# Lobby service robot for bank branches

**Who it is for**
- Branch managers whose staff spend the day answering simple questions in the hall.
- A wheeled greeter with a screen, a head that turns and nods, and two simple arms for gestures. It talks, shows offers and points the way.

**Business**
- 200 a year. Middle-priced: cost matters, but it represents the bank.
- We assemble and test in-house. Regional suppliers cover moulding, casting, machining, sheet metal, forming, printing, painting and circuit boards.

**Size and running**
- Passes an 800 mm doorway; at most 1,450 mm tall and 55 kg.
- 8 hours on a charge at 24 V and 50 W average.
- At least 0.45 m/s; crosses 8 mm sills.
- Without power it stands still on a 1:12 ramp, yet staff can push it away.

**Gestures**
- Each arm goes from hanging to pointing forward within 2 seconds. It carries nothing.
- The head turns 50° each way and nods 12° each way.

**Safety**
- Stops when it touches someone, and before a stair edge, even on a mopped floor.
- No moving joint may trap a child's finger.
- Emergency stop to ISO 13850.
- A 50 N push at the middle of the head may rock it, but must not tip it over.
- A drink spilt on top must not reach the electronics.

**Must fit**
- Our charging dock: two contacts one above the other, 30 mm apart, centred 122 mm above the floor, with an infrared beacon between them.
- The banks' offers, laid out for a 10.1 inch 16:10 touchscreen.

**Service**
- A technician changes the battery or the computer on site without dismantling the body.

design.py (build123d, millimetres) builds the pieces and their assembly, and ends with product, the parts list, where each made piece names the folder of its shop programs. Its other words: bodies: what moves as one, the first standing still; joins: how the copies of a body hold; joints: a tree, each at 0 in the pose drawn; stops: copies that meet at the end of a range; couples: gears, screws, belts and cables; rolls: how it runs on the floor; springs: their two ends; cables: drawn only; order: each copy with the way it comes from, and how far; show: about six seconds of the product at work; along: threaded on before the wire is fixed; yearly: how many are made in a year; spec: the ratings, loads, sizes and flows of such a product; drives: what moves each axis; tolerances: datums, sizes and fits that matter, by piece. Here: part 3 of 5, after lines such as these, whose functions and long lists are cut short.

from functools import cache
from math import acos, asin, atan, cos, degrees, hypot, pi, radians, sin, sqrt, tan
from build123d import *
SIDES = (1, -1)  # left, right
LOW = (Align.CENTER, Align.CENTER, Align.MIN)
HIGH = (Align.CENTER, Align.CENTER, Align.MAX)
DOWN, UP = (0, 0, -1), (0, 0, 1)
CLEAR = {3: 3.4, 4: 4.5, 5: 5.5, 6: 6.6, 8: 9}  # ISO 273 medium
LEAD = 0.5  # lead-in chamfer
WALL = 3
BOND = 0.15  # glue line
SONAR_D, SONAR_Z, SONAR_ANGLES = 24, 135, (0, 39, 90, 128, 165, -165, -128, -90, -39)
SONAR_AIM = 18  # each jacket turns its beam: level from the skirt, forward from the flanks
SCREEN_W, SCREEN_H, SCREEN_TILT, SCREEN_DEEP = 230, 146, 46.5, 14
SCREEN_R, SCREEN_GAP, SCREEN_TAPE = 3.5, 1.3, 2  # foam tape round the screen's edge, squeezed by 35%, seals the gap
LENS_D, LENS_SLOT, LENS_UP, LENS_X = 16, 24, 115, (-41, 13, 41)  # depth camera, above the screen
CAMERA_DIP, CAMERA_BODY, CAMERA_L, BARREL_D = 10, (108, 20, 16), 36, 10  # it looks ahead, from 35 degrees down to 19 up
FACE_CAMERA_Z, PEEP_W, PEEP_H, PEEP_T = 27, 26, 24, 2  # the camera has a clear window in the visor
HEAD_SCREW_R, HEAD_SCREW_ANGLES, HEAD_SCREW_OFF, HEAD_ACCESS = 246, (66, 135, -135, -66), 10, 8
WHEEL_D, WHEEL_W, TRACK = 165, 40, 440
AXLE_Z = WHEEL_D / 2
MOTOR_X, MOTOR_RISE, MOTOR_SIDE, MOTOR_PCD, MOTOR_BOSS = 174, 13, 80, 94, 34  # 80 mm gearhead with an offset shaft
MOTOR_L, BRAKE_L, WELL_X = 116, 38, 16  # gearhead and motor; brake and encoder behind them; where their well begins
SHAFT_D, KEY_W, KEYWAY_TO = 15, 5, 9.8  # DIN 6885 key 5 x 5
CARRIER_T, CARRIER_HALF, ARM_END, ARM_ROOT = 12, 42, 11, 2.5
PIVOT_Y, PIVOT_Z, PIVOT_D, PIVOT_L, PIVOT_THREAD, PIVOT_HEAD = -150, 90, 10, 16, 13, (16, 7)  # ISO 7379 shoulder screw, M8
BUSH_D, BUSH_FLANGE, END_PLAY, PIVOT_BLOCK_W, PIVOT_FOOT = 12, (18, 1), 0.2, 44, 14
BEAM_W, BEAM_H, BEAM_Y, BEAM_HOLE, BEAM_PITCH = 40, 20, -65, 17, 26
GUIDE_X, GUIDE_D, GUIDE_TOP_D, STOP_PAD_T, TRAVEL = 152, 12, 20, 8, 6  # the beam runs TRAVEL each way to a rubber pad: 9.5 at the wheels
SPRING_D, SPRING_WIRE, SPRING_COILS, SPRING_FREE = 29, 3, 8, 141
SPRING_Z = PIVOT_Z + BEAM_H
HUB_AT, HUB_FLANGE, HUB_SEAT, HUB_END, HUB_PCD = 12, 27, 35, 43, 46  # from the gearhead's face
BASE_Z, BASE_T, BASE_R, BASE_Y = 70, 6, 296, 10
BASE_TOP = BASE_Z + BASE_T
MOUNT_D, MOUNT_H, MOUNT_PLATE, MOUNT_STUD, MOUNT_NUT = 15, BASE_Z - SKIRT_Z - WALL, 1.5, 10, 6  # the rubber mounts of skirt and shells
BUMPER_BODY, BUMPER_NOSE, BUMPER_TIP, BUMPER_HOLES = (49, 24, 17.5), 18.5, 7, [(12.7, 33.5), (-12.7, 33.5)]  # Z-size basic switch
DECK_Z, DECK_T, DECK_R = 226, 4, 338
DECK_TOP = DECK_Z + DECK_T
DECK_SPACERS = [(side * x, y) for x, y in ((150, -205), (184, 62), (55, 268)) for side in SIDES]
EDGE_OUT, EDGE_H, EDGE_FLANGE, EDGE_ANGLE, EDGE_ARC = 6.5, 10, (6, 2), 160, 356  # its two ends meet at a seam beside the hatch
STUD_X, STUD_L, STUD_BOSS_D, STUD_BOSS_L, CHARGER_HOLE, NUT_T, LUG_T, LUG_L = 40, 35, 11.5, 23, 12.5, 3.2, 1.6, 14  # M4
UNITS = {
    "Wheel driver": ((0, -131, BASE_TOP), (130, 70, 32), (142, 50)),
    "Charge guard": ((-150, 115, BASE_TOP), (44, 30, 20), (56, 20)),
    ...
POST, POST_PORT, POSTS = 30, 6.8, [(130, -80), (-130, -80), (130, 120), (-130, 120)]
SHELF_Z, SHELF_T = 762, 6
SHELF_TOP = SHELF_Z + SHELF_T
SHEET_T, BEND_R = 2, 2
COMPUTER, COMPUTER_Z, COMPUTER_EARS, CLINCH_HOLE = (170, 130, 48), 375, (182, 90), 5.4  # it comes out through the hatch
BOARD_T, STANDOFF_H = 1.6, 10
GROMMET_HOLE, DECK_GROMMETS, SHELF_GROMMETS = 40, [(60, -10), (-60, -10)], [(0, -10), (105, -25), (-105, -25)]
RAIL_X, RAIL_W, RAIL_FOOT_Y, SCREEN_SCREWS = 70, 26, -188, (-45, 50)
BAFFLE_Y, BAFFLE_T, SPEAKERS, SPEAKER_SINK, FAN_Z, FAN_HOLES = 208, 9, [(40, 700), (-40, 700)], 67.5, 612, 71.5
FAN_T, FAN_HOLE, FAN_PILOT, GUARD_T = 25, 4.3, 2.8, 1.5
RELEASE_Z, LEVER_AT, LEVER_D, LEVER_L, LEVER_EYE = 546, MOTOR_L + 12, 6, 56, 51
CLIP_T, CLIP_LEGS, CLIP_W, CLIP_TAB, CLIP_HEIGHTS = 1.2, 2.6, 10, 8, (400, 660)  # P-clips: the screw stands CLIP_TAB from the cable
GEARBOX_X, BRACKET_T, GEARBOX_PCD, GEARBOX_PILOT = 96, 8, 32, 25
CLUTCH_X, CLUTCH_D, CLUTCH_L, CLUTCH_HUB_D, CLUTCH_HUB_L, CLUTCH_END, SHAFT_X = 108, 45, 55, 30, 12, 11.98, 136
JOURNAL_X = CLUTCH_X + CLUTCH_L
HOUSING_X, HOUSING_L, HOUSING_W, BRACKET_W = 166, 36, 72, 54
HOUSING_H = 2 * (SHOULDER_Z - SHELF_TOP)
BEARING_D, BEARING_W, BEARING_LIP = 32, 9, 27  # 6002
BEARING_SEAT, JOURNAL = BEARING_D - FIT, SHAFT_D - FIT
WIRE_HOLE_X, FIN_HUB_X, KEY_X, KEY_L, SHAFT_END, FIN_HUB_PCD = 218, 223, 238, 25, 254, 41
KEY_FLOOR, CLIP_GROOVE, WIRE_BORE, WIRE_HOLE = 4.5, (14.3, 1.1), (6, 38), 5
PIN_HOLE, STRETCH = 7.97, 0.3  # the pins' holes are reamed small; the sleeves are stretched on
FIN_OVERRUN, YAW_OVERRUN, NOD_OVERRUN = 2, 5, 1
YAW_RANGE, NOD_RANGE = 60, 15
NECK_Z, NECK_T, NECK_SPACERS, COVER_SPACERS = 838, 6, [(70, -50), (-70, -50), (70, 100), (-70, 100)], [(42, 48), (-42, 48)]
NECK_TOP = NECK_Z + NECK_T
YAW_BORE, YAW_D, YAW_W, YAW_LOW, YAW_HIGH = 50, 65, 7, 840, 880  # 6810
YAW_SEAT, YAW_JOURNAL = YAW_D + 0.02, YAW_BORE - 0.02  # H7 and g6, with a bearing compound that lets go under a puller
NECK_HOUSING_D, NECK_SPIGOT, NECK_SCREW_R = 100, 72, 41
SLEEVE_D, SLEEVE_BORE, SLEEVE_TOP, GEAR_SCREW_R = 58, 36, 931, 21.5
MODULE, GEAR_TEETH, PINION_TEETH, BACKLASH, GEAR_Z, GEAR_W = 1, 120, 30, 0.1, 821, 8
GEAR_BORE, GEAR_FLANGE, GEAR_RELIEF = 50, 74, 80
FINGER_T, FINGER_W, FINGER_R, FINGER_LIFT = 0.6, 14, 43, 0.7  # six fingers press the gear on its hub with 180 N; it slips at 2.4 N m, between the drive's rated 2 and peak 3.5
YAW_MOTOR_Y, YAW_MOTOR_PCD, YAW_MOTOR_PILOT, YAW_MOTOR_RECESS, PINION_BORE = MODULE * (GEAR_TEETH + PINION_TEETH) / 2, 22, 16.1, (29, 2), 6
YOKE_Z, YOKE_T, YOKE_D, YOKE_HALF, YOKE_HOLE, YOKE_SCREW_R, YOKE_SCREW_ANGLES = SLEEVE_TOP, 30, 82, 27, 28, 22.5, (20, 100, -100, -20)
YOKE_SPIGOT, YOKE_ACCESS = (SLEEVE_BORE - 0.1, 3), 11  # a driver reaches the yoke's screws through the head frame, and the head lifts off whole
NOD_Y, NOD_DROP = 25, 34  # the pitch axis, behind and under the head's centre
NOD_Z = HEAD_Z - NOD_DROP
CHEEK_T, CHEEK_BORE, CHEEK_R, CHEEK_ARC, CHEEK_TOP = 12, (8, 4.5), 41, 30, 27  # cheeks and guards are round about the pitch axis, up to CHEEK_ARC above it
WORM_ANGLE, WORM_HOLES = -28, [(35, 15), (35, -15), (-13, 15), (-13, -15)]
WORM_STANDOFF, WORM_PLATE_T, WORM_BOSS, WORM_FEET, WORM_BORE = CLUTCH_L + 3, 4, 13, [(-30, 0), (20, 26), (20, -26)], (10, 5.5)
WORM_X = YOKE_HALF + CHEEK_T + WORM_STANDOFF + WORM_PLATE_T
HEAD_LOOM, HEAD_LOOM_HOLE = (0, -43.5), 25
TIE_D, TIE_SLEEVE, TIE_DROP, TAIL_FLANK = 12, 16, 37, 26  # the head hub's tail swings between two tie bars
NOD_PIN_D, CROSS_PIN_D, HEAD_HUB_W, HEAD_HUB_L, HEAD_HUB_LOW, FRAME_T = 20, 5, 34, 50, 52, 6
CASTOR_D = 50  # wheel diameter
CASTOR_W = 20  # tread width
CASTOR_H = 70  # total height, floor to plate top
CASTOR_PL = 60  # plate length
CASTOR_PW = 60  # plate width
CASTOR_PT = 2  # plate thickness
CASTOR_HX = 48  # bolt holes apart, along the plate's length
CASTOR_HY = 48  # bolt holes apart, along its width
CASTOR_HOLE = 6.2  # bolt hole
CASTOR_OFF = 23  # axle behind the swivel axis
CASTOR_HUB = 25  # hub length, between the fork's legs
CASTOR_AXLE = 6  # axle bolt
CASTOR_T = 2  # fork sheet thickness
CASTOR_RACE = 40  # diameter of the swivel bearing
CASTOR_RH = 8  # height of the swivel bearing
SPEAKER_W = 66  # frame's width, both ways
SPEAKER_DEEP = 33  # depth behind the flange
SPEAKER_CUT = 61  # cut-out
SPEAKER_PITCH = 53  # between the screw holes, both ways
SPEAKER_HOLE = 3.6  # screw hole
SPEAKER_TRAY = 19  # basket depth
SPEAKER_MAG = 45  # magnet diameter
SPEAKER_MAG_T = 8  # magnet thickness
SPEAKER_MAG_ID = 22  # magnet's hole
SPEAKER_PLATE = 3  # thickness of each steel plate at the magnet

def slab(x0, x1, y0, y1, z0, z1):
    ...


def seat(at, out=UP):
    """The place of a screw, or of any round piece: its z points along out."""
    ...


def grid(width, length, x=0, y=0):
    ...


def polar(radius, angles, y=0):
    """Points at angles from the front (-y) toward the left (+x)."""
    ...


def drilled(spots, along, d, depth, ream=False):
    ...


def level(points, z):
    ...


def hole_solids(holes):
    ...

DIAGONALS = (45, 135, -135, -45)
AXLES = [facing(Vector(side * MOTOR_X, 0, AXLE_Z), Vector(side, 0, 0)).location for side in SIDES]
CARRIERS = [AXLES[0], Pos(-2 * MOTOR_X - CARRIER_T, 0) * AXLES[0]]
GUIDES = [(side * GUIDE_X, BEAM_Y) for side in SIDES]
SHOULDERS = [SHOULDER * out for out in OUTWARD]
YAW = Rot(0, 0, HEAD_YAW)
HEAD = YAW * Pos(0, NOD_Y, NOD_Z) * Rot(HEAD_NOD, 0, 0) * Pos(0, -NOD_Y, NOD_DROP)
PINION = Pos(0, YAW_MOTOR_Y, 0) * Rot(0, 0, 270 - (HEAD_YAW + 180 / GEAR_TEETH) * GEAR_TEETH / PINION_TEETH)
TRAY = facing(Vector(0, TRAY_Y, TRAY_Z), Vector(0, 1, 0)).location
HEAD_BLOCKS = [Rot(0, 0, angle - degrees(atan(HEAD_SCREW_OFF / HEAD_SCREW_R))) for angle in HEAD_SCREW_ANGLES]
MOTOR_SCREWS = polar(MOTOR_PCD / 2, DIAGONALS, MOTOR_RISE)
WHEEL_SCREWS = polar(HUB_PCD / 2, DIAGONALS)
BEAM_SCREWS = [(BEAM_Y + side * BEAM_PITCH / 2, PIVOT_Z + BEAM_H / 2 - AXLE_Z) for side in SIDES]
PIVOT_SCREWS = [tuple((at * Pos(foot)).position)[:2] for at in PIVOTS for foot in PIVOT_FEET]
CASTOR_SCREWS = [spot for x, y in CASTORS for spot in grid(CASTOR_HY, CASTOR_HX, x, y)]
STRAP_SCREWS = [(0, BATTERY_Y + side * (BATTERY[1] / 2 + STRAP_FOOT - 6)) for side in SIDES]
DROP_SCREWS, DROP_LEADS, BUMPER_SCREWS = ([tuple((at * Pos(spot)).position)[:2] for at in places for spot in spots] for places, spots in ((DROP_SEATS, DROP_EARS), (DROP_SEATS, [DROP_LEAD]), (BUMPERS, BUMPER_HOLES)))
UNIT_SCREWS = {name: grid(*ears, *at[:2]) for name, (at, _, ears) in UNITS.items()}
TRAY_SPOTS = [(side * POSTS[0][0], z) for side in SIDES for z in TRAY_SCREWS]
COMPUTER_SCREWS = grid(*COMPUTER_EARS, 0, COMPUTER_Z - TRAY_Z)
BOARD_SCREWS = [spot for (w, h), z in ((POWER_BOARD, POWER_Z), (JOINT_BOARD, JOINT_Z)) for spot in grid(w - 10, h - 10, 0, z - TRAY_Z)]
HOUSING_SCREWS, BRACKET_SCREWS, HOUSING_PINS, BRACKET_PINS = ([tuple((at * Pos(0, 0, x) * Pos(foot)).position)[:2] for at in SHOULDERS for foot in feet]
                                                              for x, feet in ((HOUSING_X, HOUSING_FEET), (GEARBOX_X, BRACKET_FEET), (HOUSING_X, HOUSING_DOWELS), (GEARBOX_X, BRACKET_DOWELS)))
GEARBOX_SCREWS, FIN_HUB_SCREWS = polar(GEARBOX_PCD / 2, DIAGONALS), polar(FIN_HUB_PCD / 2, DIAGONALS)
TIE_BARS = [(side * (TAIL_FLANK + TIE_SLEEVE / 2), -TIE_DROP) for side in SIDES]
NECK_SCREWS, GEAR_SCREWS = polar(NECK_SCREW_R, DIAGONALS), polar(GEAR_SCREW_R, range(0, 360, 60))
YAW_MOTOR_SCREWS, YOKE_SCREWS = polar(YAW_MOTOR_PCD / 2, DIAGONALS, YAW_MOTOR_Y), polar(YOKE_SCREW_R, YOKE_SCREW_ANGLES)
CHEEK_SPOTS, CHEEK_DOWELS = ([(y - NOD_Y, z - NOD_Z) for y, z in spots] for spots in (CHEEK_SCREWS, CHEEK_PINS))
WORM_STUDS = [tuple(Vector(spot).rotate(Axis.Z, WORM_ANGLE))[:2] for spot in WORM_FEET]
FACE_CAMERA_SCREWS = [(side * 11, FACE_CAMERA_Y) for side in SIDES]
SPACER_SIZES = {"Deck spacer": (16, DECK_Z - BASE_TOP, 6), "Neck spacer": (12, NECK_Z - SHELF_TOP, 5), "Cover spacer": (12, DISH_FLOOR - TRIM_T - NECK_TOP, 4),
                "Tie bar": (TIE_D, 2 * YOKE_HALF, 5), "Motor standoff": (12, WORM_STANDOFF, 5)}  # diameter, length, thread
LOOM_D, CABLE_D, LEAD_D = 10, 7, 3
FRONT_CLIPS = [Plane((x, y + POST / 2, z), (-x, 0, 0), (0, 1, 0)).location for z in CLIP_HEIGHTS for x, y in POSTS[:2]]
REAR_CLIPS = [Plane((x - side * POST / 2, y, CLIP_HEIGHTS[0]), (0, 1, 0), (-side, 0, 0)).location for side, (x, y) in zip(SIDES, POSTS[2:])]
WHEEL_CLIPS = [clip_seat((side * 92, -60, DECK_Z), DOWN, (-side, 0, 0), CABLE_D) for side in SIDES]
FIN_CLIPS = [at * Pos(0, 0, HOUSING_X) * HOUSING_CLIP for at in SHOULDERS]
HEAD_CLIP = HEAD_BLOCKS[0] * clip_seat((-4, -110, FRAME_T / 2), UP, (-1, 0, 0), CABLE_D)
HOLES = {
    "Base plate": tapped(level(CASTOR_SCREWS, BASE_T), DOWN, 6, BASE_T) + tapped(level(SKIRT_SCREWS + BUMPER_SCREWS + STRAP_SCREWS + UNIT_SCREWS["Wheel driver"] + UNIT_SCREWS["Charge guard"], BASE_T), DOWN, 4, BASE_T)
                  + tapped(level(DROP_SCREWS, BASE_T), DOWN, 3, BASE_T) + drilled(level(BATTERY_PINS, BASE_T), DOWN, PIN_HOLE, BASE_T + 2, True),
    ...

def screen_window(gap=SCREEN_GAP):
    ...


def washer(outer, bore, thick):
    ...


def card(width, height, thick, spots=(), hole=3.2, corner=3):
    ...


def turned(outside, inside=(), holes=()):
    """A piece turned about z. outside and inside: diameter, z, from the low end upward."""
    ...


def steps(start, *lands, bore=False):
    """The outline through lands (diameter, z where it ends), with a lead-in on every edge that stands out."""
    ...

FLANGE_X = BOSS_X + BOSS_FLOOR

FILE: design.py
TURNED = {
    **{name: (steps(0, (d, length)), ()) for name, (d, length, _) in SPACER_SIZES.items()},
    "Guide post": (steps(0, (GUIDE_D - 0.06, SPRING_Z + TRAVEL + STOP_PAD_T - BASE_TOP), (GUIDE_TOP_D, DECK_Z - BASE_TOP)), ()),
    "Wheel hub": (steps(HUB_AT, (28, HUB_FLANGE), (60, HUB_SEAT), (29.95, HUB_END)), steps(HUB_AT, (SHAFT_D, HUB_END), bore=True)),
    "Shoulder shaft": (steps(SHAFT_X, (CLUTCH_END, JOURNAL_X), (JOURNAL, HOUSING_X + HOUSING_L), (20, FIN_HUB_X), (SHAFT_D - 0.03, SHAFT_END)), ()),
    "Fin hub": (steps(FIN_HUB_X, (30, FLANGE_X), (52, FLANGE_X + 6)), steps(FIN_HUB_X, (SHAFT_D, FLANGE_X + 6), bore=True)),
    "Neck housing": (steps(YAW_LOW, (NECK_SPIGOT - 0.05, NECK_TOP), (NECK_HOUSING_D, YAW_HIGH)), steps(YAW_LOW, (YAW_SEAT, YAW_LOW + YAW_W), (60, YAW_HIGH - YAW_W), (YAW_SEAT, YAW_HIGH), bore=True)),
    "Neck sleeve": (steps(YAW_LOW, (YAW_JOURNAL, YAW_HIGH), (54, YAW_HIGH + 2), (SLEEVE_D - 0.05, SLEEVE_TOP)), steps(YAW_LOW, (SLEEVE_BORE, SLEEVE_TOP), bore=True)),
    "Gear hub": (steps(GEAR_Z + FINGER_LIFT, (GEAR_BORE - 0.1, GEAR_Z + GEAR_W), (GEAR_FLANGE, GEAR_Z + GEAR_W + 3), (54, YAW_LOW), (SLEEVE_BORE - 0.1, YAW_LOW + 4)), steps(GEAR_Z + FINGER_LIFT, (YOKE_HOLE, YAW_LOW + 4), bore=True)),
    "Yaw gear": (steps(GEAR_Z, (MODULE * (GEAR_TEETH + 2), GEAR_Z + GEAR_W)), steps(GEAR_Z, (GEAR_RELIEF, GEAR_Z + 1), (GEAR_BORE, GEAR_Z + GEAR_W), bore=True)),
    "Yaw pinion": (steps(GEAR_Z - 1, (MODULE * (PINION_TEETH + 2), GEAR_Z + GEAR_W + 1), (14, GEAR_Z + GEAR_W + 7)), [(PINION_BORE, GEAR_Z - 1), (PINION_BORE, GEAR_Z + GEAR_W + 7)]),
    "Pitch pin": (steps(-YOKE_HALF - BEARING_W, (JOURNAL, -YOKE_HALF), (NOD_PIN_D - 0.03, YOKE_HALF), (JOURNAL, YOKE_HALF + BEARING_W), (CLUTCH_END, WORM_X - WORM_PLATE_T - 2 - CLUTCH_L / 2)), ()),
}


def from_bar(name):
    return turned(*TURNED[name], HOLES.get(name))


def make_deck_spacer():
    return from_bar("Deck spacer")


def make_neck_spacer():
    return from_bar("Neck spacer")


def make_cover_spacer():
    return from_bar("Cover spacer")


# ---------------------------------------------------------------- drive axle

def make_guide_post():
    return from_bar("Guide post")


def make_wheel_spring():
    return washer(SPRING_D, SPRING_D - 2 * SPRING_WIRE, DECK_Z - SPRING_Z)


def make_rebound_pad():
    return washer(GUIDE_TOP_D, GUIDE_D - STRETCH, STOP_PAD_T)


def carrier_outline():
    """The gearhead's square, with an arm forward to the pivot."""
    low, high, nose, pivot = MOTOR_RISE - CARRIER_HALF, MOTOR_RISE + CARRIER_HALF, PIVOT_Y - ARM_END, PIVOT_Z - AXLE_Z
    with BuildSketch() as outline:
        Polygon((CARRIER_HALF, low), (CARRIER_HALF, high), (-CARRIER_HALF, high), (nose, pivot + ARM_END), (nose, pivot - ARM_END), (-CARRIER_HALF, ARM_ROOT), (-CARRIER_HALF, low), align=None)
        fillet(outline.vertices(), 7)
    return outline.sketch


def make_wheel_carrier():
    with BuildPart() as carrier:
        extrude(carrier_outline(), amount=CARRIER_T)
        with Locations(seat((0, 0, 0), DOWN), seat((0, 0, CARRIER_T))):  # either face takes a gearmotor
            CounterSinkHole(MOTOR_BOSS / 2, MOTOR_BOSS / 2 + LEAD, counter_sink_angle=90)
        add(hole_solids(HOLES["Wheel carrier"]), mode=Mode.SUBTRACT)
    return carrier.part


def make_axle_beam():
    """Ties the two carriers together; its screws are tightened while they stand on a surface plate."""
    with BuildPart() as beam:
        Box(2 * MOTOR_X, BEAM_W, BEAM_H, align=LOW)
        add(hole_solids(HOLES["Axle beam"]), mode=Mode.SUBTRACT)
    return beam.part


def pivot_block_outline():
    with BuildSketch() as outline:
        Rectangle(PIVOT_BLOCK_W, 2 * (PIVOT_Z - BASE_TOP))
        fillet(outline.vertices().group_by(Axis.Y)[-1], 7)
    return outline.sketch


def make_pivot_block():
    with BuildPart() as block:
        extrude(pivot_block_outline(), amount=CARRIER_T)
        with Locations(seat((0, 0, 0), DOWN), seat((0, 0, CARRIER_T))):
            CounterSinkHole(BUSH_D / 2, BUSH_D / 2 + LEAD, counter_sink_angle=90)
        add(hole_solids(HOLES["Pivot block"]), mode=Mode.SUBTRACT)
    return block.part


def keyed(name):
    with BuildPart() as hub:
        add(from_bar(name))
        with BuildSketch():
            Rectangle(KEY_W, KEYWAY_TO, align=(Align.CENTER, Align.MIN))
        extrude(amount=300, mode=Mode.SUBTRACT)
    return hub.part


def make_wheel_hub():
    return keyed("Wheel hub")


# ---------------------------------------------------------------- shoulders

def housing_outline(width):
    with BuildSketch() as outline:
        Rectangle(width, HOUSING_H)
        fillet(outline.vertices().group_by(Axis.Y)[-1], 16)
    return outline.sketch


def bearing_seat(at, out):
    """The seat of a 6002 under a face, with its lead-in."""
    return seat(at, out) * turned([(BEARING_SEAT, -BEARING_W), (BEARING_SEAT, -LEAD), (BEARING_SEAT + 2 * LEAD, 0)])


def make_shoulder_housing():
    with BuildPart() as housing:
        extrude(housing_outline(HOUSING_W), amount=HOUSING_L)
        Hole(BEARING_LIP / 2)
        add([bearing_seat((0, 0, 0), DOWN), bearing_seat((0, 0, HOUSING_L), UP)], mode=Mode.SUBTRACT)
        add(hole_solids(HOLES["Shoulder housing"]), mode=Mode.SUBTRACT)
    return housing.part


def make_motor_bracket():
    with BuildPart() as bracket:
        extrude(housing_outline(BRACKET_W), amount=BRACKET_T)
        with Locations(seat((0, 0, 0), DOWN)):
            CounterSinkHole(GEARBOX_PILOT / 2, GEARBOX_PILOT / 2 + LEAD, counter_sink_angle=90)
        with Locations(GEARBOX_SCREWS):
            Hole(CLEAR[3] / 2)
        add(hole_solids(HOLES["Motor bracket"]), mode=Mode.SUBTRACT)
    return bracket.part


def make_shoulder_shaft():
    with BuildPart() as shaft:
        add(from_bar("Shoulder shaft"))
        add(hole_solids(drilled([(0, 0, SHAFT_END)], DOWN, *WIRE_BORE)), mode=Mode.SUBTRACT)
        with Locations((0, 0, HOUSING_X - CLIP_GROOVE[1])):  # DIN 471
            add(washer(20, *CLIP_GROOVE), mode=Mode.SUBTRACT)
        with BuildSketch(Plane((0, KEY_FLOOR, KEY_X), UP, (0, 1, 0))):
            SlotOverall(KEY_L, KEY_W)
        extrude(amount=KEY_W, mode=Mode.SUBTRACT)
    return shaft.part


def make_fin_hub():
    return keyed("Fin hub")


# ---------------------------------------------------------------- neck and head frame

def make_neck_housing():
    return from_bar("Neck housing")


def make_neck_sleeve():
    return from_bar("Neck sleeve")


def gear_outline(teeth):
    """Involute teeth at 20 degrees, the first on +x."""
    pitch = MODULE * teeth / 2
    base, root, tip = pitch * cos(radians(20)), pitch - 1.25 * MODULE, pitch + 1.1 * MODULE

    def flank(r, middle, side):
        roll = acos(min(base / r, 1))
        half = (pi * MODULE / 2 - BACKLASH) / (2 * pitch) + tan(radians(20)) - radians(20) - tan(roll) + roll
        return Vector(r * cos(middle + side * half), r * sin(middle + side * half))

    edges, radii = [], [root + (tip - root) * k / 4 for k in range(5)]
    for middle in (2 * pi * k / teeth for k in range(teeth)):
        rising, falling = [flank(r, middle, -1) for r in radii], [flank(r, middle, 1) for r in radii[::-1]]
        edges += [Edge.make_spline(rising), Edge.make_line(rising[-1], falling[0]), Edge.make_spline(falling), Edge.make_line(falling[-1], flank(root, middle + 2 * pi / teeth, -1))]
    return Face(Wire(edges))


def toothed(name, teeth):
    with BuildPart() as gear:
        add(from_bar(name))
        extrude(Pos(0, 0, GEAR_Z - 5) * gear_outline(teeth), amount=40, dir=UP, mode=Mode.INTERSECT)
    return gear.part


def make_yaw_gear():
    return toothed("Yaw gear", GEAR_TEETH)


def make_gear_hub():
    return from_bar("Gear hub")


def make_clutch_spring():  # drawn flat; the gear bends its fingers by FINGER_LIFT
    with BuildPart() as spring:
        with BuildSketch() as star:
            Circle(GEAR_BORE / 2)
            with PolarLocations(0, 3, 30, 180):
                Rectangle(2 * FINGER_R, FINGER_W)
            fillet(star.vertices(), 2)
            Circle(YOKE_HOLE / 2 + 2, mode=Mode.SUBTRACT)
            with Locations(GEAR_SCREWS):
                Circle(CLEAR[3] / 2, mode=Mode.SUBTRACT)
        extrude(amount=FINGER_T)
    return spring.part


def make_yaw_pinion():
    return toothed("Yaw pinion", PINION_TEETH)


def yoke_outline():
    with BuildSketch() as outline:
        Circle(YOKE_D / 2)
        Rectangle(2 * YOKE_HALF, YOKE_D + 2, mode=Mode.INTERSECT)
    return outline.sketch


def make_yoke_base():
    with BuildPart() as base:
        extrude(Pos(0, 0, YOKE_Z) * yoke_outline(), amount=YOKE_T)
        with Locations((0, 0, YOKE_Z)):
            Cylinder(YOKE_SPIGOT[0] / 2, YOKE_SPIGOT[1], align=HIGH)
            Hole(YOKE_HOLE / 2)
            with Locations(YOKE_SCREWS):
                Hole(CLEAR[4] / 2)
        add(hole_solids(HOLES["Yoke base"]), mode=Mode.SUBTRACT)
    return base.part


def cheek_outline():
    foot, heel = YOKE_Z - NOD_Z, CHEEK_R - 2 * NOD_Y
    with BuildSketch() as outline:
        with BuildLine():
            Polyline((-CHEEK_R, 0), (-CHEEK_R, foot), (heel, foot), (heel, -115), (CHEEK_R, -46), (CHEEK_R, 0))
            rear, front = CenterArc((0, 0), CHEEK_R, 0, CHEEK_ARC), CenterArc((0, 0), CHEEK_R, 180 - CHEEK_ARC, CHEEK_ARC)
            Polyline(rear @ 1, (0, CHEEK_TOP), front @ 0)
        make_face()
        fillet(outline.vertices().filter_by(lambda v: foot + 1 < v.Y < -1), 12)
        fillet(outline.vertices().filter_by(lambda v: v.Y > 1), 4)
    return outline.sketch


def cheek(name, side):
    """A yoke cheek: the bearing sits in its inner face, the screw heads in its outer one."""
    inner, outer = (0, CHEEK_T)[::side]
    with BuildPart() as plate:
        extrude(cheek_outline(), amount=CHEEK_T)
        Hole(BEARING_LIP / 2)
        add(bearing_seat((0, 0, inner), (0, 0, -side)), mode=Mode.SUBTRACT)
        with Locations([seat(at, (0, 0, side)) for at in level(CHEEK_SPOTS, outer)]):
            CounterBoreHole(CLEAR[4] / 2, CHEEK_BORE[0] / 2, CHEEK_BORE[1])
        with Locations(TIE_BARS):
            Hole(CLEAR[5] / 2)
        add(hole_solids(HOLES[name]), mode=Mode.SUBTRACT)
    return plate.part


def make_motor_cheek():
    with BuildPart() as plate:
        add(cheek("Motor cheek", 1))
        with Locations(WORM_STUDS):
            Cylinder(WORM_BORE[0] / 2, WORM_BORE[1], align=LOW, mode=Mode.SUBTRACT)
    return plate.part


def make_plain_cheek():
    return cheek("Plain cheek", -1)


def make_tie_bar():
    return from_bar("Tie bar")


def make_motor_standoff():
    return from_bar("Motor standoff")


def make_motor_plate():
    with BuildPart() as plate:
        with BuildSketch() as outline:
            half = [(43, 20), (22, 35), (-19, 22), (-38, 7)]
            Polygon(*half, *((x, -y) for x, y in half[::-1]), align=None)
            fillet(outline.vertices(), 8)
            for spots, d in (([(0, 0)], WORM_BOSS + 1), (WORM_HOLES, CLEAR[4]), (WORM_FEET, CLEAR[5])):
                with Locations(spots):
                    Circle(d / 2, mode=Mode.SUBTRACT)
        extrude(amount=WORM_PLATE_T)
    return plate.part


def make_pitch_pin():
    return from_bar("Pitch pin")


def head_hub_outline():
    """Each flank of the tail stands upright at the end of the nod."""
    swing = radians(NOD_RANGE + NOD_OVERRUN)
    with BuildSketch() as outline:
        half = [((TAIL_FLANK - HEAD_HUB_LOW * sin(swing)) / cos(swing), -HEAD_HUB_LOW), (HEAD_HUB_L / 2, (HEAD_HUB_L / 2 * cos(swing) - TAIL_FLANK) / sin(swing)), (HEAD_HUB_L / 2, NOD_DROP - FRAME_T / 2)]
        Polygon(*half, *((-x, y) for x, y in half[::-1]), align=None)
        fillet(outline.vertices().group_by(Axis.Y)[0], 10)
    return outline.sketch


def make_head_hub():
    with BuildPart() as hub:
        extrude(head_hub_outline(), amount=HEAD_HUB_W / 2, both=True)
        with Locations(seat((0, 0, -HEAD_HUB_W / 2), DOWN)):
            CounterSinkHole(NOD_PIN_D / 2, NOD_PIN_D / 2 + LEAD, counter_sink_angle=90)
        add(hole_solids(HOLES["Head hub"]), mode=Mode.SUBTRACT)
    return hub.part


def make_head_frame():
    with BuildPart() as frame:
        with BuildSketch() as outline:
            Circle(HEAD_SCREW_R + 2)  # the brow, which carries eyes and camera
            Circle(HEAD_SCREW_R - 26, mode=Mode.SUBTRACT)
            Polygon((0, 0), *polar(400, (-HEAD_SCREW_ANGLES[0], 0, HEAD_SCREW_ANGLES[0])), align=None, mode=Mode.INTERSECT)
            Circle(62)
            with Locations(HEAD_BLOCKS):
                Polygon((-22, 0), (-17, -HEAD_SCREW_R - 9), (17, -HEAD_SCREW_R - 9), (22, 0), align=None)
            fillet(outline.vertices().filter_by(lambda v: abs(v.Y) > 1), 3)
            with Locations(HEAD_LOOM):
                Circle(HEAD_LOOM_HOLE / 2, mode=Mode.SUBTRACT)
        extrude(amount=FRAME_T)
        add(hole_solids(HOLES["Head frame"]), mode=Mode.SUBTRACT)
    return frame.part

# ---------------------------------------------------------------- bought parts

def make_screw(name):
    standard, size = name.split()
    d, length = map(float, size.lstrip("M").split("x"))
    key = {"ISO4762": {3: 2.5, 4: 3, 5: 4, 6: 5, 8: 6}, "ISO7380": {3: 2, 4: 2.5, 5: 3, 6: 4}, "FLANGED": {4: 2.5}}.get(standard, {}).get(d, d / 2)
    shank = [(0.76 * d, -length), (d, 0.12 * d - length), (d, 0)]
    if standard == "ISO4762":
        wide = {3: 5.5, 4: 7, 5: 8.5, 6: 10, 8: 13}[d]
        outline = [*shank, (wide, 0), (wide, 0.9 * d), (0.9 * wide, d)]
    elif standard == "ISO7380":
        wide = {3: 5.7, 4: 7.6, 5: 9.5, 6: 10.5}[d]
        outline = [*shank, (wide, 0), (wide, 0.08 * d), (0.85 * wide, 0.33 * d), (0.5 * wide, 0.55 * d)]
    elif standard == "FLANGED":  # ISO 7380-2, M4
        outline = [*shank, (9.4, 0), (9.4, 0.8), (7.2, 0.8), (6, 1.6), (3.8, 2.2)]
    elif standard == "TAPPING":
        outline = [(0.2 * d, -length), (d, 0.8 * d - length), (d, 0), (1.9 * d, 0), (1.9 * d, 0.48 * d), (1.25 * d, 0.83 * d)]
    else:
        outline = shank
    with BuildPart() as screw:
        add(turned(outline))
        with BuildSketch(Plane.XY.offset(outline[-1][1])):
            RegularPolygon(key / 2, 6, major_radius=False)
        extrude(amount=-0.45 * d, mode=Mode.SUBTRACT)
    return screw.part


def make_wheel_gearmotor():
    with BuildPart() as motor:
        with BuildSketch():
            with Locations((0, MOTOR_RISE)):
                RectangleRounded(MOTOR_SIDE, MOTOR_SIDE, 6)
        extrude(amount=-54)
        with Locations((0, MOTOR_RISE, 0)):
            add(turned(steps(-MOTOR_L - BRAKE_L, (50, 13 - MOTOR_L - BRAKE_L), (62, -MOTOR_L), (76, -53))))  # encoder cap, brake, motor
        with Locations(seat((0, MOTOR_RISE, -LEVER_AT), (0, 1, 0))):  # the lever frees the brake when it is drawn toward the encoder
            Cylinder(LEVER_D / 2, LEVER_L, align=LOW)
        with Locations((0, MOTOR_RISE + LEVER_EYE, -LEVER_AT)):
            Cylinder(1, 2 * LEVER_D, mode=Mode.SUBTRACT)
        Cylinder(MOTOR_BOSS / 2 - 0.05, 7, align=LOW)
        Cylinder(10.1, 40, mode=Mode.SUBTRACT)
        with Locations(MOTOR_SCREWS):
            Cylinder(3, 14, align=HIGH, mode=Mode.SUBTRACT)
    return motor.part


def make_wheel_motor_shaft():
    with BuildPart() as shaft:
        add(turned(steps(-20, (20, HUB_AT), (SHAFT_D - 0.03, HUB_END - 1))))
        with BuildSketch(Plane((0, KEY_FLOOR, HUB_FLANGE), UP, (0, 1, 0))):
            SlotOverall(20, KEY_W - 0.04)
        extrude(amount=KEY_W)
        with Locations((0, 0, HUB_END - 1)):
            Cylinder(2.5, 16, align=HIGH, mode=Mode.SUBTRACT)
    return shaft.part


def make_wheel_rim():
    inner = TRACK / 2 - MOTOR_X - WHEEL_W / 2
    with BuildPart() as rim:
        add(turned([(130, inner), (130, inner + WHEEL_W)], [(124, inner), (122, HUB_SEAT), (30, HUB_SEAT), (30, HUB_SEAT + 7), (64, HUB_SEAT + 7), (70, HUB_SEAT + 4), (120, HUB_SEAT + 4), (124, inner + WHEEL_W)]))
        with Locations(WHEEL_SCREWS):
            Hole(CLEAR[5] / 2)
        with PolarLocations(47, 8):
            Hole(10)
    return rim.part


def make_tyre():
    with BuildPart() as tyre:
        with Locations((0, 0, TRACK / 2 - MOTOR_X)):
            Cylinder(WHEEL_D / 2, WHEEL_W)
            fillet(tyre.edges().filter_by(GeomType.CIRCLE), 9)
            Hole(65)
    return tyre.part


def make_pivot_bush():
    wide, thick = BUSH_FLANGE
    return turned([(wide, -thick), (wide, 0), (BUSH_D, 0), (BUSH_D, CARRIER_T - thick)], [(PIVOT_D + 0.04, -thick), (PIVOT_D + 0.04, CARRIER_T - thick)])


def make_pivot_screw():
    wide, high = PIVOT_HEAD
    with BuildPart() as screw:
        add(turned([(6.4, -PIVOT_THREAD), (8, 0.8 - PIVOT_THREAD), (8, 0), (PIVOT_D - 0.02, 0), (PIVOT_D - 0.02, PIVOT_L), *steps(PIVOT_L, (wide, PIVOT_L + high))]))
        with BuildSketch(Plane.XY.offset(PIVOT_L + high)):
            RegularPolygon(2.5, 6, major_radius=False)
        extrude(amount=-4, mode=Mode.SUBTRACT)
    return screw.part


def make_castor_plate():
    with BuildPart() as plate:
        with Locations((0, 0, -CASTOR_PT / 2)):
            Box(CASTOR_PL, CASTOR_PW, CASTOR_PT)
        fillet(plate.edges().filter_by(Axis.Z), 2.5 * CASTOR_PT)
        with GridLocations(CASTOR_HX, CASTOR_HY, 2, 2):
            Hole(CASTOR_HOLE / 2)
        with Locations((0, 0, -CASTOR_PT)):  # upper ball race
            Cone(0.36 * CASTOR_RACE, 0.46 * CASTOR_RACE, 0.45 * CASTOR_RH, rotation=(180, 0, 0), align=(Align.CENTER, Align.CENTER, Align.MIN))
        floor = CASTOR_PT + CASTOR_RH + CASTOR_T
        with Locations((0, 0, -floor / 2 - 0.2)):  # king pin, riveted under the fork
            Cylinder(CASTOR_AXLE / 2 + 1, floor + 0.4 - CASTOR_PT)
        with Locations((0, 0, -floor - 0.2)):
            Cone(0.8 * CASTOR_AXLE + 1, 0.6 * CASTOR_AXLE, 0.3 * CASTOR_AXLE, rotation=(180, 0, 0), align=(Align.CENTER, Align.CENTER, Align.MIN))
        Cylinder(0.8 * CASTOR_AXLE, CASTOR_PT, mode=Mode.SUBTRACT)  # the pin's head lies sunk in the plate
    return plate.part


def make_castor_fork():
    top, axle = -CASTOR_PT - CASTOR_RH, CASTOR_D / 2 - CASTOR_H
    with BuildPart() as fork:
        with BuildSketch(Plane.YZ):  # bent sheet: a crown and two legs
            with Locations((0, top - CASTOR_H)):
                RectangleRounded(CASTOR_HUB + 2 * CASTOR_T, 2 * CASTOR_H, 2.5 * CASTOR_T)
                RectangleRounded(CASTOR_HUB, 2 * CASTOR_H - 2 * CASTOR_T, 1.5 * CASTOR_T, mode=Mode.SUBTRACT)
        extrude(amount=2 * CASTOR_D, both=True)
        with BuildSketch(Plane.XZ):  # outline from the side
            with Locations((-CASTOR_OFF, axle)):
                Circle(1.3 * CASTOR_AXLE)
            with Locations((0, top - CASTOR_RH / 2)):
                Rectangle(CASTOR_RACE, CASTOR_RH)
            make_hull()
        extrude(amount=CASTOR_D, both=True, mode=Mode.INTERSECT)
        with Locations((0, 0, top)):  # lower ball race
            Cone(CASTOR_RACE / 2, 0.46 * CASTOR_RACE, 0.5 * CASTOR_RH, align=(Align.CENTER, Align.CENTER, Align.MIN))
        with Locations((0, 0, top)):
            Cylinder(CASTOR_AXLE / 2 + 1.1, 3 * CASTOR_RH, mode=Mode.SUBTRACT)
        with Locations(Location((-CASTOR_OFF, 0, axle), (90, 0, 0))):
            Cylinder(CASTOR_AXLE / 2, CASTOR_HUB + 2 * CASTOR_T + 1.6 * CASTOR_AXLE)
        for side in (-1, 1):  # bolt head and nut
            with BuildSketch(Plane((-CASTOR_OFF, side * (CASTOR_HUB / 2 + CASTOR_T), axle), (1, 0, 0), (0, side, 0))):
                RegularPolygon(0.8 * CASTOR_AXLE, 6, major_radius=False)
            extrude(amount=0.65 * CASTOR_AXLE)
    return fork.part


def make_castor_wheel():
    with BuildPart() as wheel:
        with Locations(Location((-CASTOR_OFF, 0, CASTOR_D / 2 - CASTOR_H), (90, 0, 0))):
            Cylinder(CASTOR_D / 2, CASTOR_W)
        fillet(wheel.edges().filter_by(GeomType.CIRCLE), 0.16 * CASTOR_W)
        for side in (-1, 1):
            with Locations(Location((-CASTOR_OFF, side * CASTOR_W / 2, CASTOR_D / 2 - CASTOR_H), (90, 0, 0))):
                Cylinder(0.38 * CASTOR_D, 0.06 * CASTOR_W, mode=Mode.SUBTRACT)  # the rim lies in from the tread
                Cylinder(0.33 * CASTOR_D, 0.6 * CASTOR_W, mode=Mode.SUBTRACT)
        with Locations(Location((-CASTOR_OFF, 0, CASTOR_D / 2 - CASTOR_H), (90, 0, 0))):
            Cylinder(0.9 * CASTOR_AXLE + 2, CASTOR_HUB - 0.4)
            Cylinder(CASTOR_AXLE / 2 + 0.1, 2 * CASTOR_HUB, mode=Mode.SUBTRACT)
    return wheel.part


def make_box(size):
    return card(*size, corner=5)


def eared_box(size, spots, hole):
    """A cased unit on a 3 mm foot plate with screw holes."""
    with BuildPart() as unit:
        add(card(*size))
        add(card(2 * spots[0][0] + 10, size[1], 3, spots, hole))
    return unit.part


def make_unit(name):
    _, size, ears = UNITS[name]
    with BuildPart() as unit:
        add(eared_box(size, grid(*ears), 4.8))
        with Locations((0, 0, size[2])):
            with GridLocations(8, 0, size[0] // 16, 1):
                Box(4, size[1], 8, mode=Mode.SUBTRACT)  # cooling ribs
    return unit.part


def make_computer():
    with BuildPart() as computer:
        add(eared_box(COMPUTER, grid(*COMPUTER_EARS), CLEAR[4]))
        with Locations((0, 0, COMPUTER[2])):
            with GridLocations(9, 0, 16, 1):
                Box(5, COMPUTER[1], 16, mode=Mode.SUBTRACT)
    return computer.part


def make_touchscreen():
    with BuildPart() as screen:
        with BuildSketch(Plane.XY.offset(-SCREEN_DEEP)):
            add(screen_window(0))
        extrude(amount=SCREEN_DEEP + 2)
        chamfer(screen.faces().sort_by(Axis.Z)[-1].edges(), 0.8)
        with Locations([(side * RAIL_X, up, -SCREEN_DEEP) for side in SIDES for up in SCREEN_SCREWS]):
            Cylinder(2, 8, align=LOW, mode=Mode.SUBTRACT)
    return screen.part


def make_screen_seal():  # drawn unsqueezed
    with BuildPart() as seal:
        with BuildSketch():
            add(screen_window(SCREEN_TAPE))
            add(screen_window(0), mode=Mode.SUBTRACT)
        extrude(amount=-WALL)
    return seal.part


def make_depth_camera():
    with BuildPart() as camera:
        add(eared_box(CAMERA_BODY, [(side * RAIL_X, 0) for side in SIDES], 3.6))
        with Locations([(x, 0) for x in LENS_X]):
            Cylinder(BARREL_D / 2, CAMERA_L, align=LOW)
    return camera.part


def make_face_camera():
    with BuildPart() as camera:
        add(card(36, 30, 40))
        with Locations(seat((0, 0, FACE_CAMERA_Z - FRAME_T / 2), (0, -1, 0))):
            Cylinder(9, 33, align=LOW)
        with Locations([(x, 0) for x, _ in FACE_CAMERA_SCREWS]):
            Cylinder(1.5, 6, align=LOW, mode=Mode.SUBTRACT)
    return camera.part


def make_sonar():
    with BuildPart() as sonar:
        add(turned([(20, -20), (SONAR_D, -17), (SONAR_D, -8), (SONAR_D + 1.4, -4.2), (SONAR_D + 1.4, -3.6), (SONAR_D, -3.6), (SONAR_D, 0.25), (30, 0.25), (28, 2)]))
        with Locations(Location((0, 0, -0.8), (-SONAR_AIM, 0, 0))):  # the transducer's face, turned toward +y
            Cone(8, 11, 8, align=LOW, mode=Mode.SUBTRACT)
    return sonar.part


def make_bumper_switch():
    with BuildPart() as switch:
        with BuildSketch():
            with Locations((0, BUMPER_NOSE)):
                RectangleRounded(*BUMPER_BODY[:2], 2, align=(Align.CENTER, Align.MIN))
            with Locations(BUMPER_HOLES):
                Circle(2.1, mode=Mode.SUBTRACT)
        extrude(amount=BUMPER_BODY[2])
        with Locations(seat((0, 0, BUMPER_BODY[2] / 2), (0, 1, 0))):
            add(turned([(BUMPER_TIP, -BUMPER_TIP / 2), (BUMPER_TIP, 5.5), (12, 5.5), (12, BUMPER_NOSE)]))
        fillet(switch.edges().group_by(Axis.Y)[0], BUMPER_TIP / 2 - 0.2)
    return switch.part


def make_contact_edge():
    """Its flange sticks under the deck, and its hollow nose stands in front of the rim."""
    wide, thick = EDGE_FLANGE
    with BuildPart() as edge:
        with BuildSketch(Plane.XZ.rotated((0, 0, -90 - EDGE_ANGLE))) as profile:
            with Locations((DECK_R + BOND, DECK_TOP - 0.5)):
                Rectangle(EDGE_OUT, EDGE_H, align=(Align.MIN, Align.MAX))
            fillet(profile.vertices().group_by(Axis.X)[-1], 3)
            with Locations((DECK_R + BOND, DECK_Z - BOND)):
                Rectangle(wide, thick, align=(Align.MAX, Align.MAX))
        revolve(axis=Axis.Z, revolution_arc=EDGE_ARC)
    return edge.part


def make_mount_stud():
    return turned([(4, -MOUNT_STUD), (4, 0), (MOUNT_D, 0), (MOUNT_D, MOUNT_PLATE)])


def make_mount_nut():
    bush, plate, floor = 6.2, MOUNT_H - MOUNT_PLATE, MOUNT_H - MOUNT_NUT
    return turned([(bush, floor - 1), (bush, plate), (MOUNT_D, plate), (MOUNT_D, MOUNT_H)], [(0, floor - 1), (0, floor), (4, floor), (4, MOUNT_H)])


def make_mount_rubber():
    with BuildPart() as rubber:
        add(turned([(MOUNT_D, MOUNT_PLATE), (MOUNT_D, MOUNT_H - MOUNT_PLATE)]))
        with Locations((0, 0, MOUNT_H)):
            Cylinder(3.1, MOUNT_NUT + 1, align=HIGH, mode=Mode.SUBTRACT)
    return rubber.part


def make_speaker_frame():
    a, b = SPEAKER_CUT / 2 - 1.5, min(SPEAKER_MAG / 2 + 3, SPEAKER_CUT / 2 - 2)
    with BuildPart() as frame:
        with BuildSketch(Plane.XZ):  # 0.8 mm sheet, pressed to a bowl
            with BuildLine():
                Polyline((0, -SPEAKER_TRAY), (b, -SPEAKER_TRAY), (a + 0.9, 0), (a + 0.9, 0.8), (a, 0.8), (b - 0.9, -SPEAKER_TRAY + 0.8), (0, -SPEAKER_TRAY + 0.8), close=True)
            make_face()
        revolve(axis=Axis.Z)
        with PolarLocations((a + b) / 2, 4):
            with Locations((0, 0, -SPEAKER_TRAY * 0.48)):
                Box(12, SPEAKER_CUT * 0.42, SPEAKER_TRAY * 0.5, mode=Mode.SUBTRACT)  # windows behind the cone
        with BuildSketch():
            with BuildSketch(mode=Mode.PRIVATE) as rounds:
                Circle(SPEAKER_W / 2)
                with GridLocations(SPEAKER_PITCH, SPEAKER_PITCH, 2, 2):
                    Circle(SPEAKER_HOLE)
            make_hull(rounds.sketch.edges())
            Circle(a, mode=Mode.SUBTRACT)
            with GridLocations(SPEAKER_PITCH, SPEAKER_PITCH, 2, 2):
                Circle(SPEAKER_HOLE / 2, mode=Mode.SUBTRACT)
        extrude(amount=0.8)
        with Locations((0, 0, -SPEAKER_TRAY), (0, 0, -SPEAKER_TRAY - SPEAKER_PLATE - SPEAKER_MAG_T)):
            Cylinder(SPEAKER_MAG / 2 - 1, SPEAKER_PLATE, align=(Align.CENTER, Align.CENTER, Align.MAX))
        with Locations((0, 0, -SPEAKER_TRAY)):
            Cylinder(SPEAKER_MAG_ID / 2 - 2, SPEAKER_DEEP - SPEAKER_TRAY, align=(Align.CENTER, Align.CENTER, Align.MAX))  # the pole
    return frame.part


def make_speaker_magnet():
    with BuildPart() as magnet:
        with Locations((0, 0, -SPEAKER_TRAY - SPEAKER_PLATE)):
            Cylinder(SPEAKER_MAG / 2, SPEAKER_MAG_T, align=(Align.CENTER, Align.CENTER, Align.MAX))
            Cylinder(SPEAKER_MAG_ID / 2, SPEAKER_MAG_T, align=(Align.CENTER, Align.CENTER, Align.MAX), mode=Mode.SUBTRACT)
        chamfer(magnet.edges().filter_by(GeomType.CIRCLE), 0.5)
    return magnet.part


def make_speaker_cone():
    a, c, low, roll = SPEAKER_CUT / 2 - 1.5, SPEAKER_MAG_ID / 2 - 1.4, -SPEAKER_TRAY + 2.5, 0.08 * SPEAKER_W
    with BuildPart() as cone:
        with BuildSketch(Plane.XZ):  # edge, half-round roll, cone and dust cap: one curve drawn twice, 0.4 mm apart
            with BuildLine():
                for z in (0.8, 1.2):
                    Line((a + 1.5, z), (a - 0.5, z))
                    ThreePointArc((a - 0.5, z), (a - 0.5 - roll / 2, z + 0.35 * roll), (a - 0.5 - roll, z))
                    Line((a - 0.5 - roll, z), (c, low + z))
                    ThreePointArc((c, low + z), (c / 2, low + z + 0.26 * c), (0, low + z + 0.35 * c))
                Line((a + 1.5, 0.8), (a + 1.5, 1.2))
                Line((0, low + 0.35 * c + 0.8), (0, low + 0.35 * c + 1.2))
            make_face()
        revolve(axis=Axis.Z)
        with BuildSketch(Plane.XY.offset(0.8)):  # the card ring that holds the edge down
            Circle(SPEAKER_W / 2 - 0.5)
            Circle(a + 0.5, mode=Mode.SUBTRACT)
            with GridLocations(SPEAKER_PITCH, SPEAKER_PITCH, 2, 2):
                Circle(SPEAKER_HOLE, mode=Mode.SUBTRACT)
        extrude(amount=1.2)
    return cone.part


def make_speaker_terminals():
    inner = SPEAKER_MAG / 2 - 0.9
    long = min(SPEAKER_CUT / 2 - 0.8, SPEAKER_MAG / 2 + 8) - inner  # so that the tags pass the cut-out
    with BuildPart() as terminals:
        with Locations((0, -inner, -SPEAKER_TRAY)):
            Box(10, 2.8, 1, align=(Align.CENTER, Align.MAX, Align.MAX))  # fibre board under the bowl's floor
        with Locations((-3, -inner, -SPEAKER_TRAY - 1), (3, -inner, -SPEAKER_TRAY - 1)):
            Box(2.4, long, 0.5, align=(Align.CENTER, Align.MAX, Align.MAX))
    return terminals.part


def make_fan():
    with BuildPart() as fan:
        add(card(80, 80, FAN_T, grid(FAN_HOLES, FAN_HOLES), FAN_HOLE, 4))
        Hole(38)
        Cylinder(16, 23, align=LOW)
        with PolarLocations(27, 4):
            Box(26, 4, 2, align=LOW)
        with Locations((0, 0, 13)):
            with PolarLocations(25, 7):
                Box(22, 20, 1.2, rotation=(45, 0, 0))
    return fan.part


def make_fan_guard():
    with BuildPart() as guard:
        with BuildSketch():
            for r in range(38, 0, -7):
                Circle(r + GUARD_T / 2)
                Circle(r - GUARD_T / 2, mode=Mode.SUBTRACT)
            for turn in (45, -45):
                Rectangle(FAN_HOLES * sqrt(2), 3, rotation=turn)
            with Locations(grid(FAN_HOLES, FAN_HOLES)):
                Circle(4)
                Circle(FAN_HOLE / 2, mode=Mode.SUBTRACT)
        extrude(amount=GUARD_T)
    return guard.part


def make_stop_button():
    return turned([(22, -14), (22, 0.05), (29.5, 0.05), (29.5, 11), (20, 11), (20, 20), (40, 24), (40, 33), (30, 39)])


def make_contact_block():
    with BuildPart() as block:
        add(slab(-15, 15, -19, 19, -47, -10))
        Cylinder(11, 28, mode=Mode.SUBTRACT)
    return block.part


def make_release_knob():
    return turned([(8, -50), (8, -38), (18, -36), (18, -15), (22, -14), (22, 0.15), (28, 0.15), (28, 3), (10, 5), (10, 22), (34, 26), (34, 31), (26, 35)])


def make_main_switch():
    return turned([(18, -28), (18, -15), (22, -14), (22, 0.05), (26, 0.05), (24, 2.5), (17, 2.5), (16, 3.5)])


def make_charging_socket():
    return turned([(18, -24), (18, -15), (22, -14), (22, 0.05), (28, 0.05), (28, 2), (25, 2), (24, 5)])


def make_nut():
    with BuildPart() as nut:
        add(turned([(7, 0), (8.1, 0.45), (8.1, NUT_T - 0.45), (7, NUT_T)], [(4, 0), (4, NUT_T)]))
        with BuildSketch():
            RegularPolygon(3.5, 6, major_radius=False)
        extrude(amount=NUT_T, mode=Mode.INTERSECT)
    return nut.part


def make_lug():
    with BuildPart() as lug:
        with BuildSketch():
            Circle(4)
            Rectangle(LUG_L / 2 + 1, 4, align=(Align.MIN, Align.CENTER))
            Circle(2.15, mode=Mode.SUBTRACT)
        extrude(amount=LUG_T)
        with Locations(seat((LUG_L / 2, 0, 2.2), (1, 0, 0))):
            add(washer(4.2, 2.6, LUG_L / 2))
    return lug.part


def make_slot_nut(m):
    with BuildPart() as nut:
        add([slab(-7.8, 7.8, -5, 11, 2.2, 4.6), slab(-3.95, 3.95, -5, 11, 0.6, 7)])
        with Locations((0, 7, 6.98)):  # the sprung ball bears on the slot's floor, and the nut stays where it is put
            Sphere(2)
        Hole(m / 2)
    return nut.part


def make_clip(d):
    r, bend, middle, upper, end = (d + CLIP_T) / 2, 1 + CLIP_T / 2, d / 2 + CLIP_T, CLIP_LEGS - CLIP_T / 2, d / 2 + CLIP_TAB + 5
    fall = degrees(asin((middle - upper - bend) / (r + bend)))
    knee = (r + bend) * cos(radians(fall))
    with BuildPart() as clip:
        with BuildLine(Plane.XZ) as band:
            Line((end, CLIP_T / 2), (0, CLIP_T / 2))
            CenterArc((0, middle), r, -90, -270 - fall)
            CenterArc((knee, upper + bend), bend, 180 - fall, 90 + fall)
            Line((knee, upper), (end, upper))
        with BuildSketch(Plane((end, 0, CLIP_T / 2), (0, 1, 0), (-1, 0, 0))):
            Rectangle(CLIP_W, CLIP_T)
        sweep(path=band.line)
        with Locations((d / 2 + CLIP_TAB, 0)):
            Cylinder(2.2, 10, mode=Mode.SUBTRACT)
        fillet(clip.edges().filter_by(Axis.Z).group_by(Axis.X)[-1], 0.4 * CLIP_W)
    return clip.part


def make_grommet(panel, hole=GROMMET_HOLE):
    wide = 1.15 * hole
    return turned([(wide - 3, -2), (wide, 0), (hole, 0), (hole, panel), (wide, panel), (wide - 3, panel + 2)], [(hole - 6, -2), (hole - 6, panel + 2)])


def make_lead_bush():
    return turned([(WIRE_HOLE, -6), (WIRE_HOLE, 0), (7, 0), (7, 1)], [(4, -6), (4, 1)])


def make_shoulder_motor():
    with BuildPart() as motor:
        with BuildSketch(Plane.XY.offset(-80)) as stack:  # NEMA 17
            Rectangle(42, 42)
            chamfer(stack.vertices(), 4)
        extrude(amount=40)
        add(turned(steps(-94, (36, -41), (41.5, 0), (GEARBOX_PILOT - 0.1, 2))))  # encoder, gearbox, pilot
        Cylinder(4.05, 30, mode=Mode.SUBTRACT)
        with Locations(GEARBOX_SCREWS):
            Cylinder(1.5, 7, align=HIGH, mode=Mode.SUBTRACT)
    return motor.part


def flatted_shaft(d, start, end, flat, flat_span):
    with BuildPart() as shaft:
        add(turned(steps(start, (d - 0.02, end))))
        add(slab(flat, d, -d, d, *flat_span), mode=Mode.SUBTRACT)
    return shaft.part


def make_yaw_motor():
    with BuildPart() as motor:
        add(turned(steps(-2, (YAW_MOTOR_PILOT - 0.1, 0), (28, 33), (27.7, 71), (25, 85))))
        Cylinder(3.05, 30, mode=Mode.SUBTRACT)
        with Locations(polar(YAW_MOTOR_PCD / 2, DIAGONALS)):
            Cylinder(1.5, 5, align=LOW, mode=Mode.SUBTRACT)
    return motor.part


def make_pitch_motor():
    with BuildPart() as motor:
        with Locations((11, 0)):
            add(card(58, 40, 33))
        with Locations(seat((39, 0, 16.5), (1, 0, 0))):
            add(turned(steps(0, (31.5, 53), (28, 68))))  # motor, encoder
        Cylinder(WORM_BOSS / 2, 1, align=HIGH)
        Cylinder(4.05, 40, mode=Mode.SUBTRACT)
        with Locations(WORM_HOLES):
            Cylinder(2, 6, align=LOW, mode=Mode.SUBTRACT)
    return motor.part


def make_clutch():
    """Clamp hub, flexible disc pack, friction plates with their springs, adjusting nut, clamp hub."""
    lands = (CLUTCH_HUB_D, CLUTCH_HUB_L), (CLUTCH_D - 5, 22), (CLUTCH_D, 36), (CLUTCH_D - 3, CLUTCH_L - CLUTCH_HUB_L), (CLUTCH_HUB_D, CLUTCH_L)
    with BuildPart() as clutch:
        add(turned(steps(0, *lands), [(8, 0), (8, CLUTCH_L / 2), (12, CLUTCH_L / 2), (12, CLUTCH_L)]))
        with Locations((0, 0, 5), (0, 0, CLUTCH_L - 5)):
            Box(CLUTCH_D, 1.2, 10, align=(Align.MIN, Align.CENTER, Align.CENTER), mode=Mode.SUBTRACT)
            with Locations(seat((10, 4, 0), (0, 1, 0))):  # the screw across each slit
                Cylinder(3.8, CLUTCH_D, align=LOW, mode=Mode.SUBTRACT)
                add(make_screw("ISO4762 M4x12"))
        with Locations((0, 0, 39.5)):
            with PolarLocations(CLUTCH_D / 2, 4):  # for a hook spanner
                Box(7, 4, 7, mode=Mode.SUBTRACT)
    return clutch.part


def make_key():
    with BuildPart() as key:
        with BuildSketch():
            SlotOverall(KEY_L, KEY_W)
        extrude(amount=KEY_W)
        chamfer(key.faces().filter_by(Axis.Z).edges(), 0.3)
    return key.part


def make_circlip():
    with BuildPart() as clip:
        add(washer(19.5, CLIP_GROOVE[0], 1))
        add(slab(-1.5, 1.5, 0, 12, -1, 2), mode=Mode.SUBTRACT)
    return clip.part


def make_pin(d, length):
    return turned(steps(0, (d, length)))


# ---------------------------------------------------------------- screws and inserts

def seats(points, z, out=UP, frames=(Location(),)):
    return [frame * seat(at, out) for frame in frames for at in level(points, z)]


CLIPS = {LOOM_D: FRONT_CLIPS, CABLE_D: [*WHEEL_CLIPS, *REAR_CLIPS, HEAD * HEAD_CLIP], LEAD_D: FIN_CLIPS}
BAFFLE = Plane.XZ.offset(-BAFFLE_Y).location
SCREWS = {
    "Castor screw, thread lock": ("ISO7380 M6x8", seats(CASTOR_SCREWS, BASE_Z - 2, DOWN)),
    "Drop sensor screw": ("ISO4762 M3x8", seats(DROP_SCREWS, BASE_Z - 3, DOWN)),
    "Bumper screw": ("ISO4762 M4x25", seats(BUMPER_SCREWS, BASE_TOP + BUMPER_BODY[2])),
    "Strap screw": ("FLANGED M4x8", seats(STRAP_SCREWS, BASE_TOP + SHEET_T)),
    "Unit screw, thread lock": ("ISO4762 M4x8", [at for name, spots in UNIT_SCREWS.items() for at in seats(spots, UNITS[name][0][2] + 3)]),
    "Gearmotor screw, thread lock": ("ISO4762 M6x25", seats(MOTOR_SCREWS, CARRIER_T, UP, AXLES)),
    "Beam screw, thread lock": ("ISO4762 M8x25", seats(BEAM_SCREWS, CARRIER_T, UP, CARRIERS[:1]) + seats(BEAM_SCREWS, 0, DOWN, CARRIERS[1:])),
    "Axle screw, thread lock": ("ISO4762 M5x16", seats([(0, 0)], HUB_END + 2, UP, AXLES)),
    "Wheel screw, thread lock": ("ISO4762 M5x14", seats(WHEEL_SCREWS, HUB_SEAT + 7, UP, AXLES)),
    "Base screw": ("ISO4762 M6x16", seats(GUIDES + PIVOT_SCREWS + DECK_SPACERS, BASE_Z, DOWN)),
    "Deck screw": ("ISO4762 M6x16", seats(GUIDES + DECK_SPACERS, DECK_TOP)),
    "Post screw": ("ISO4762 M8x20", seats(POSTS, DECK_Z, DOWN) + seats(POSTS, SHELF_TOP)),
    "Tray screw": ("ISO4762 M5x10", seats(TRAY_SPOTS, -SHEET_T, DOWN, [TRAY])),
    "Computer screw": ("ISO4762 M4x8", seats(COMPUTER_SCREWS, 3, UP, [TRAY])),
    "Board screw": ("ISO4762 M3x8", seats(BOARD_SCREWS, STANDOFF_H - SHEET_T + BOARD_T, UP, [TRAY])),
    "Gearbox screw": ("ISO4762 M3x12", seats(GEARBOX_SCREWS, GEARBOX_X + BRACKET_T, UP, SHOULDERS)),
    "Bracket screw": ("ISO4762 M4x16", seats(BRACKET_SCREWS, SHELF_Z, DOWN)),
    "Housing screw": ("ISO4762 M5x16", seats(HOUSING_SCREWS, SHELF_Z, DOWN)),
    "Neck spacer screw": ("ISO4762 M5x16", seats(NECK_SPACERS, SHELF_Z, DOWN) + seats(NECK_SPACERS, NECK_TOP)),
    "Neck housing screw": ("ISO4762 M4x16", seats(NECK_SCREWS, NECK_Z, DOWN)),
    "Cover spacer screw": ("ISO4762 M4x12", seats(COVER_SPACERS, NECK_Z, DOWN)),
    "Yaw motor screw, thread lock": ("ISO4762 M3x8", seats(YAW_MOTOR_SCREWS, NECK_Z, DOWN)),
    "Gear screw, thread lock": ("ISO4762 M3x25", seats(GEAR_SCREWS, GEAR_Z + FINGER_LIFT - FINGER_T, DOWN, [YAW])),
    "Pinion set screw, thread lock": ("ISO4026 M3x4", seats([(6.5, 0)], GEAR_Z + GEAR_W + 4, (1, 0, 0), [PINION])),
    "Yoke screw": ("ISO4762 M4x40", seats(YOKE_SCREWS, YOKE_Z + YOKE_T, UP, [YAW])),
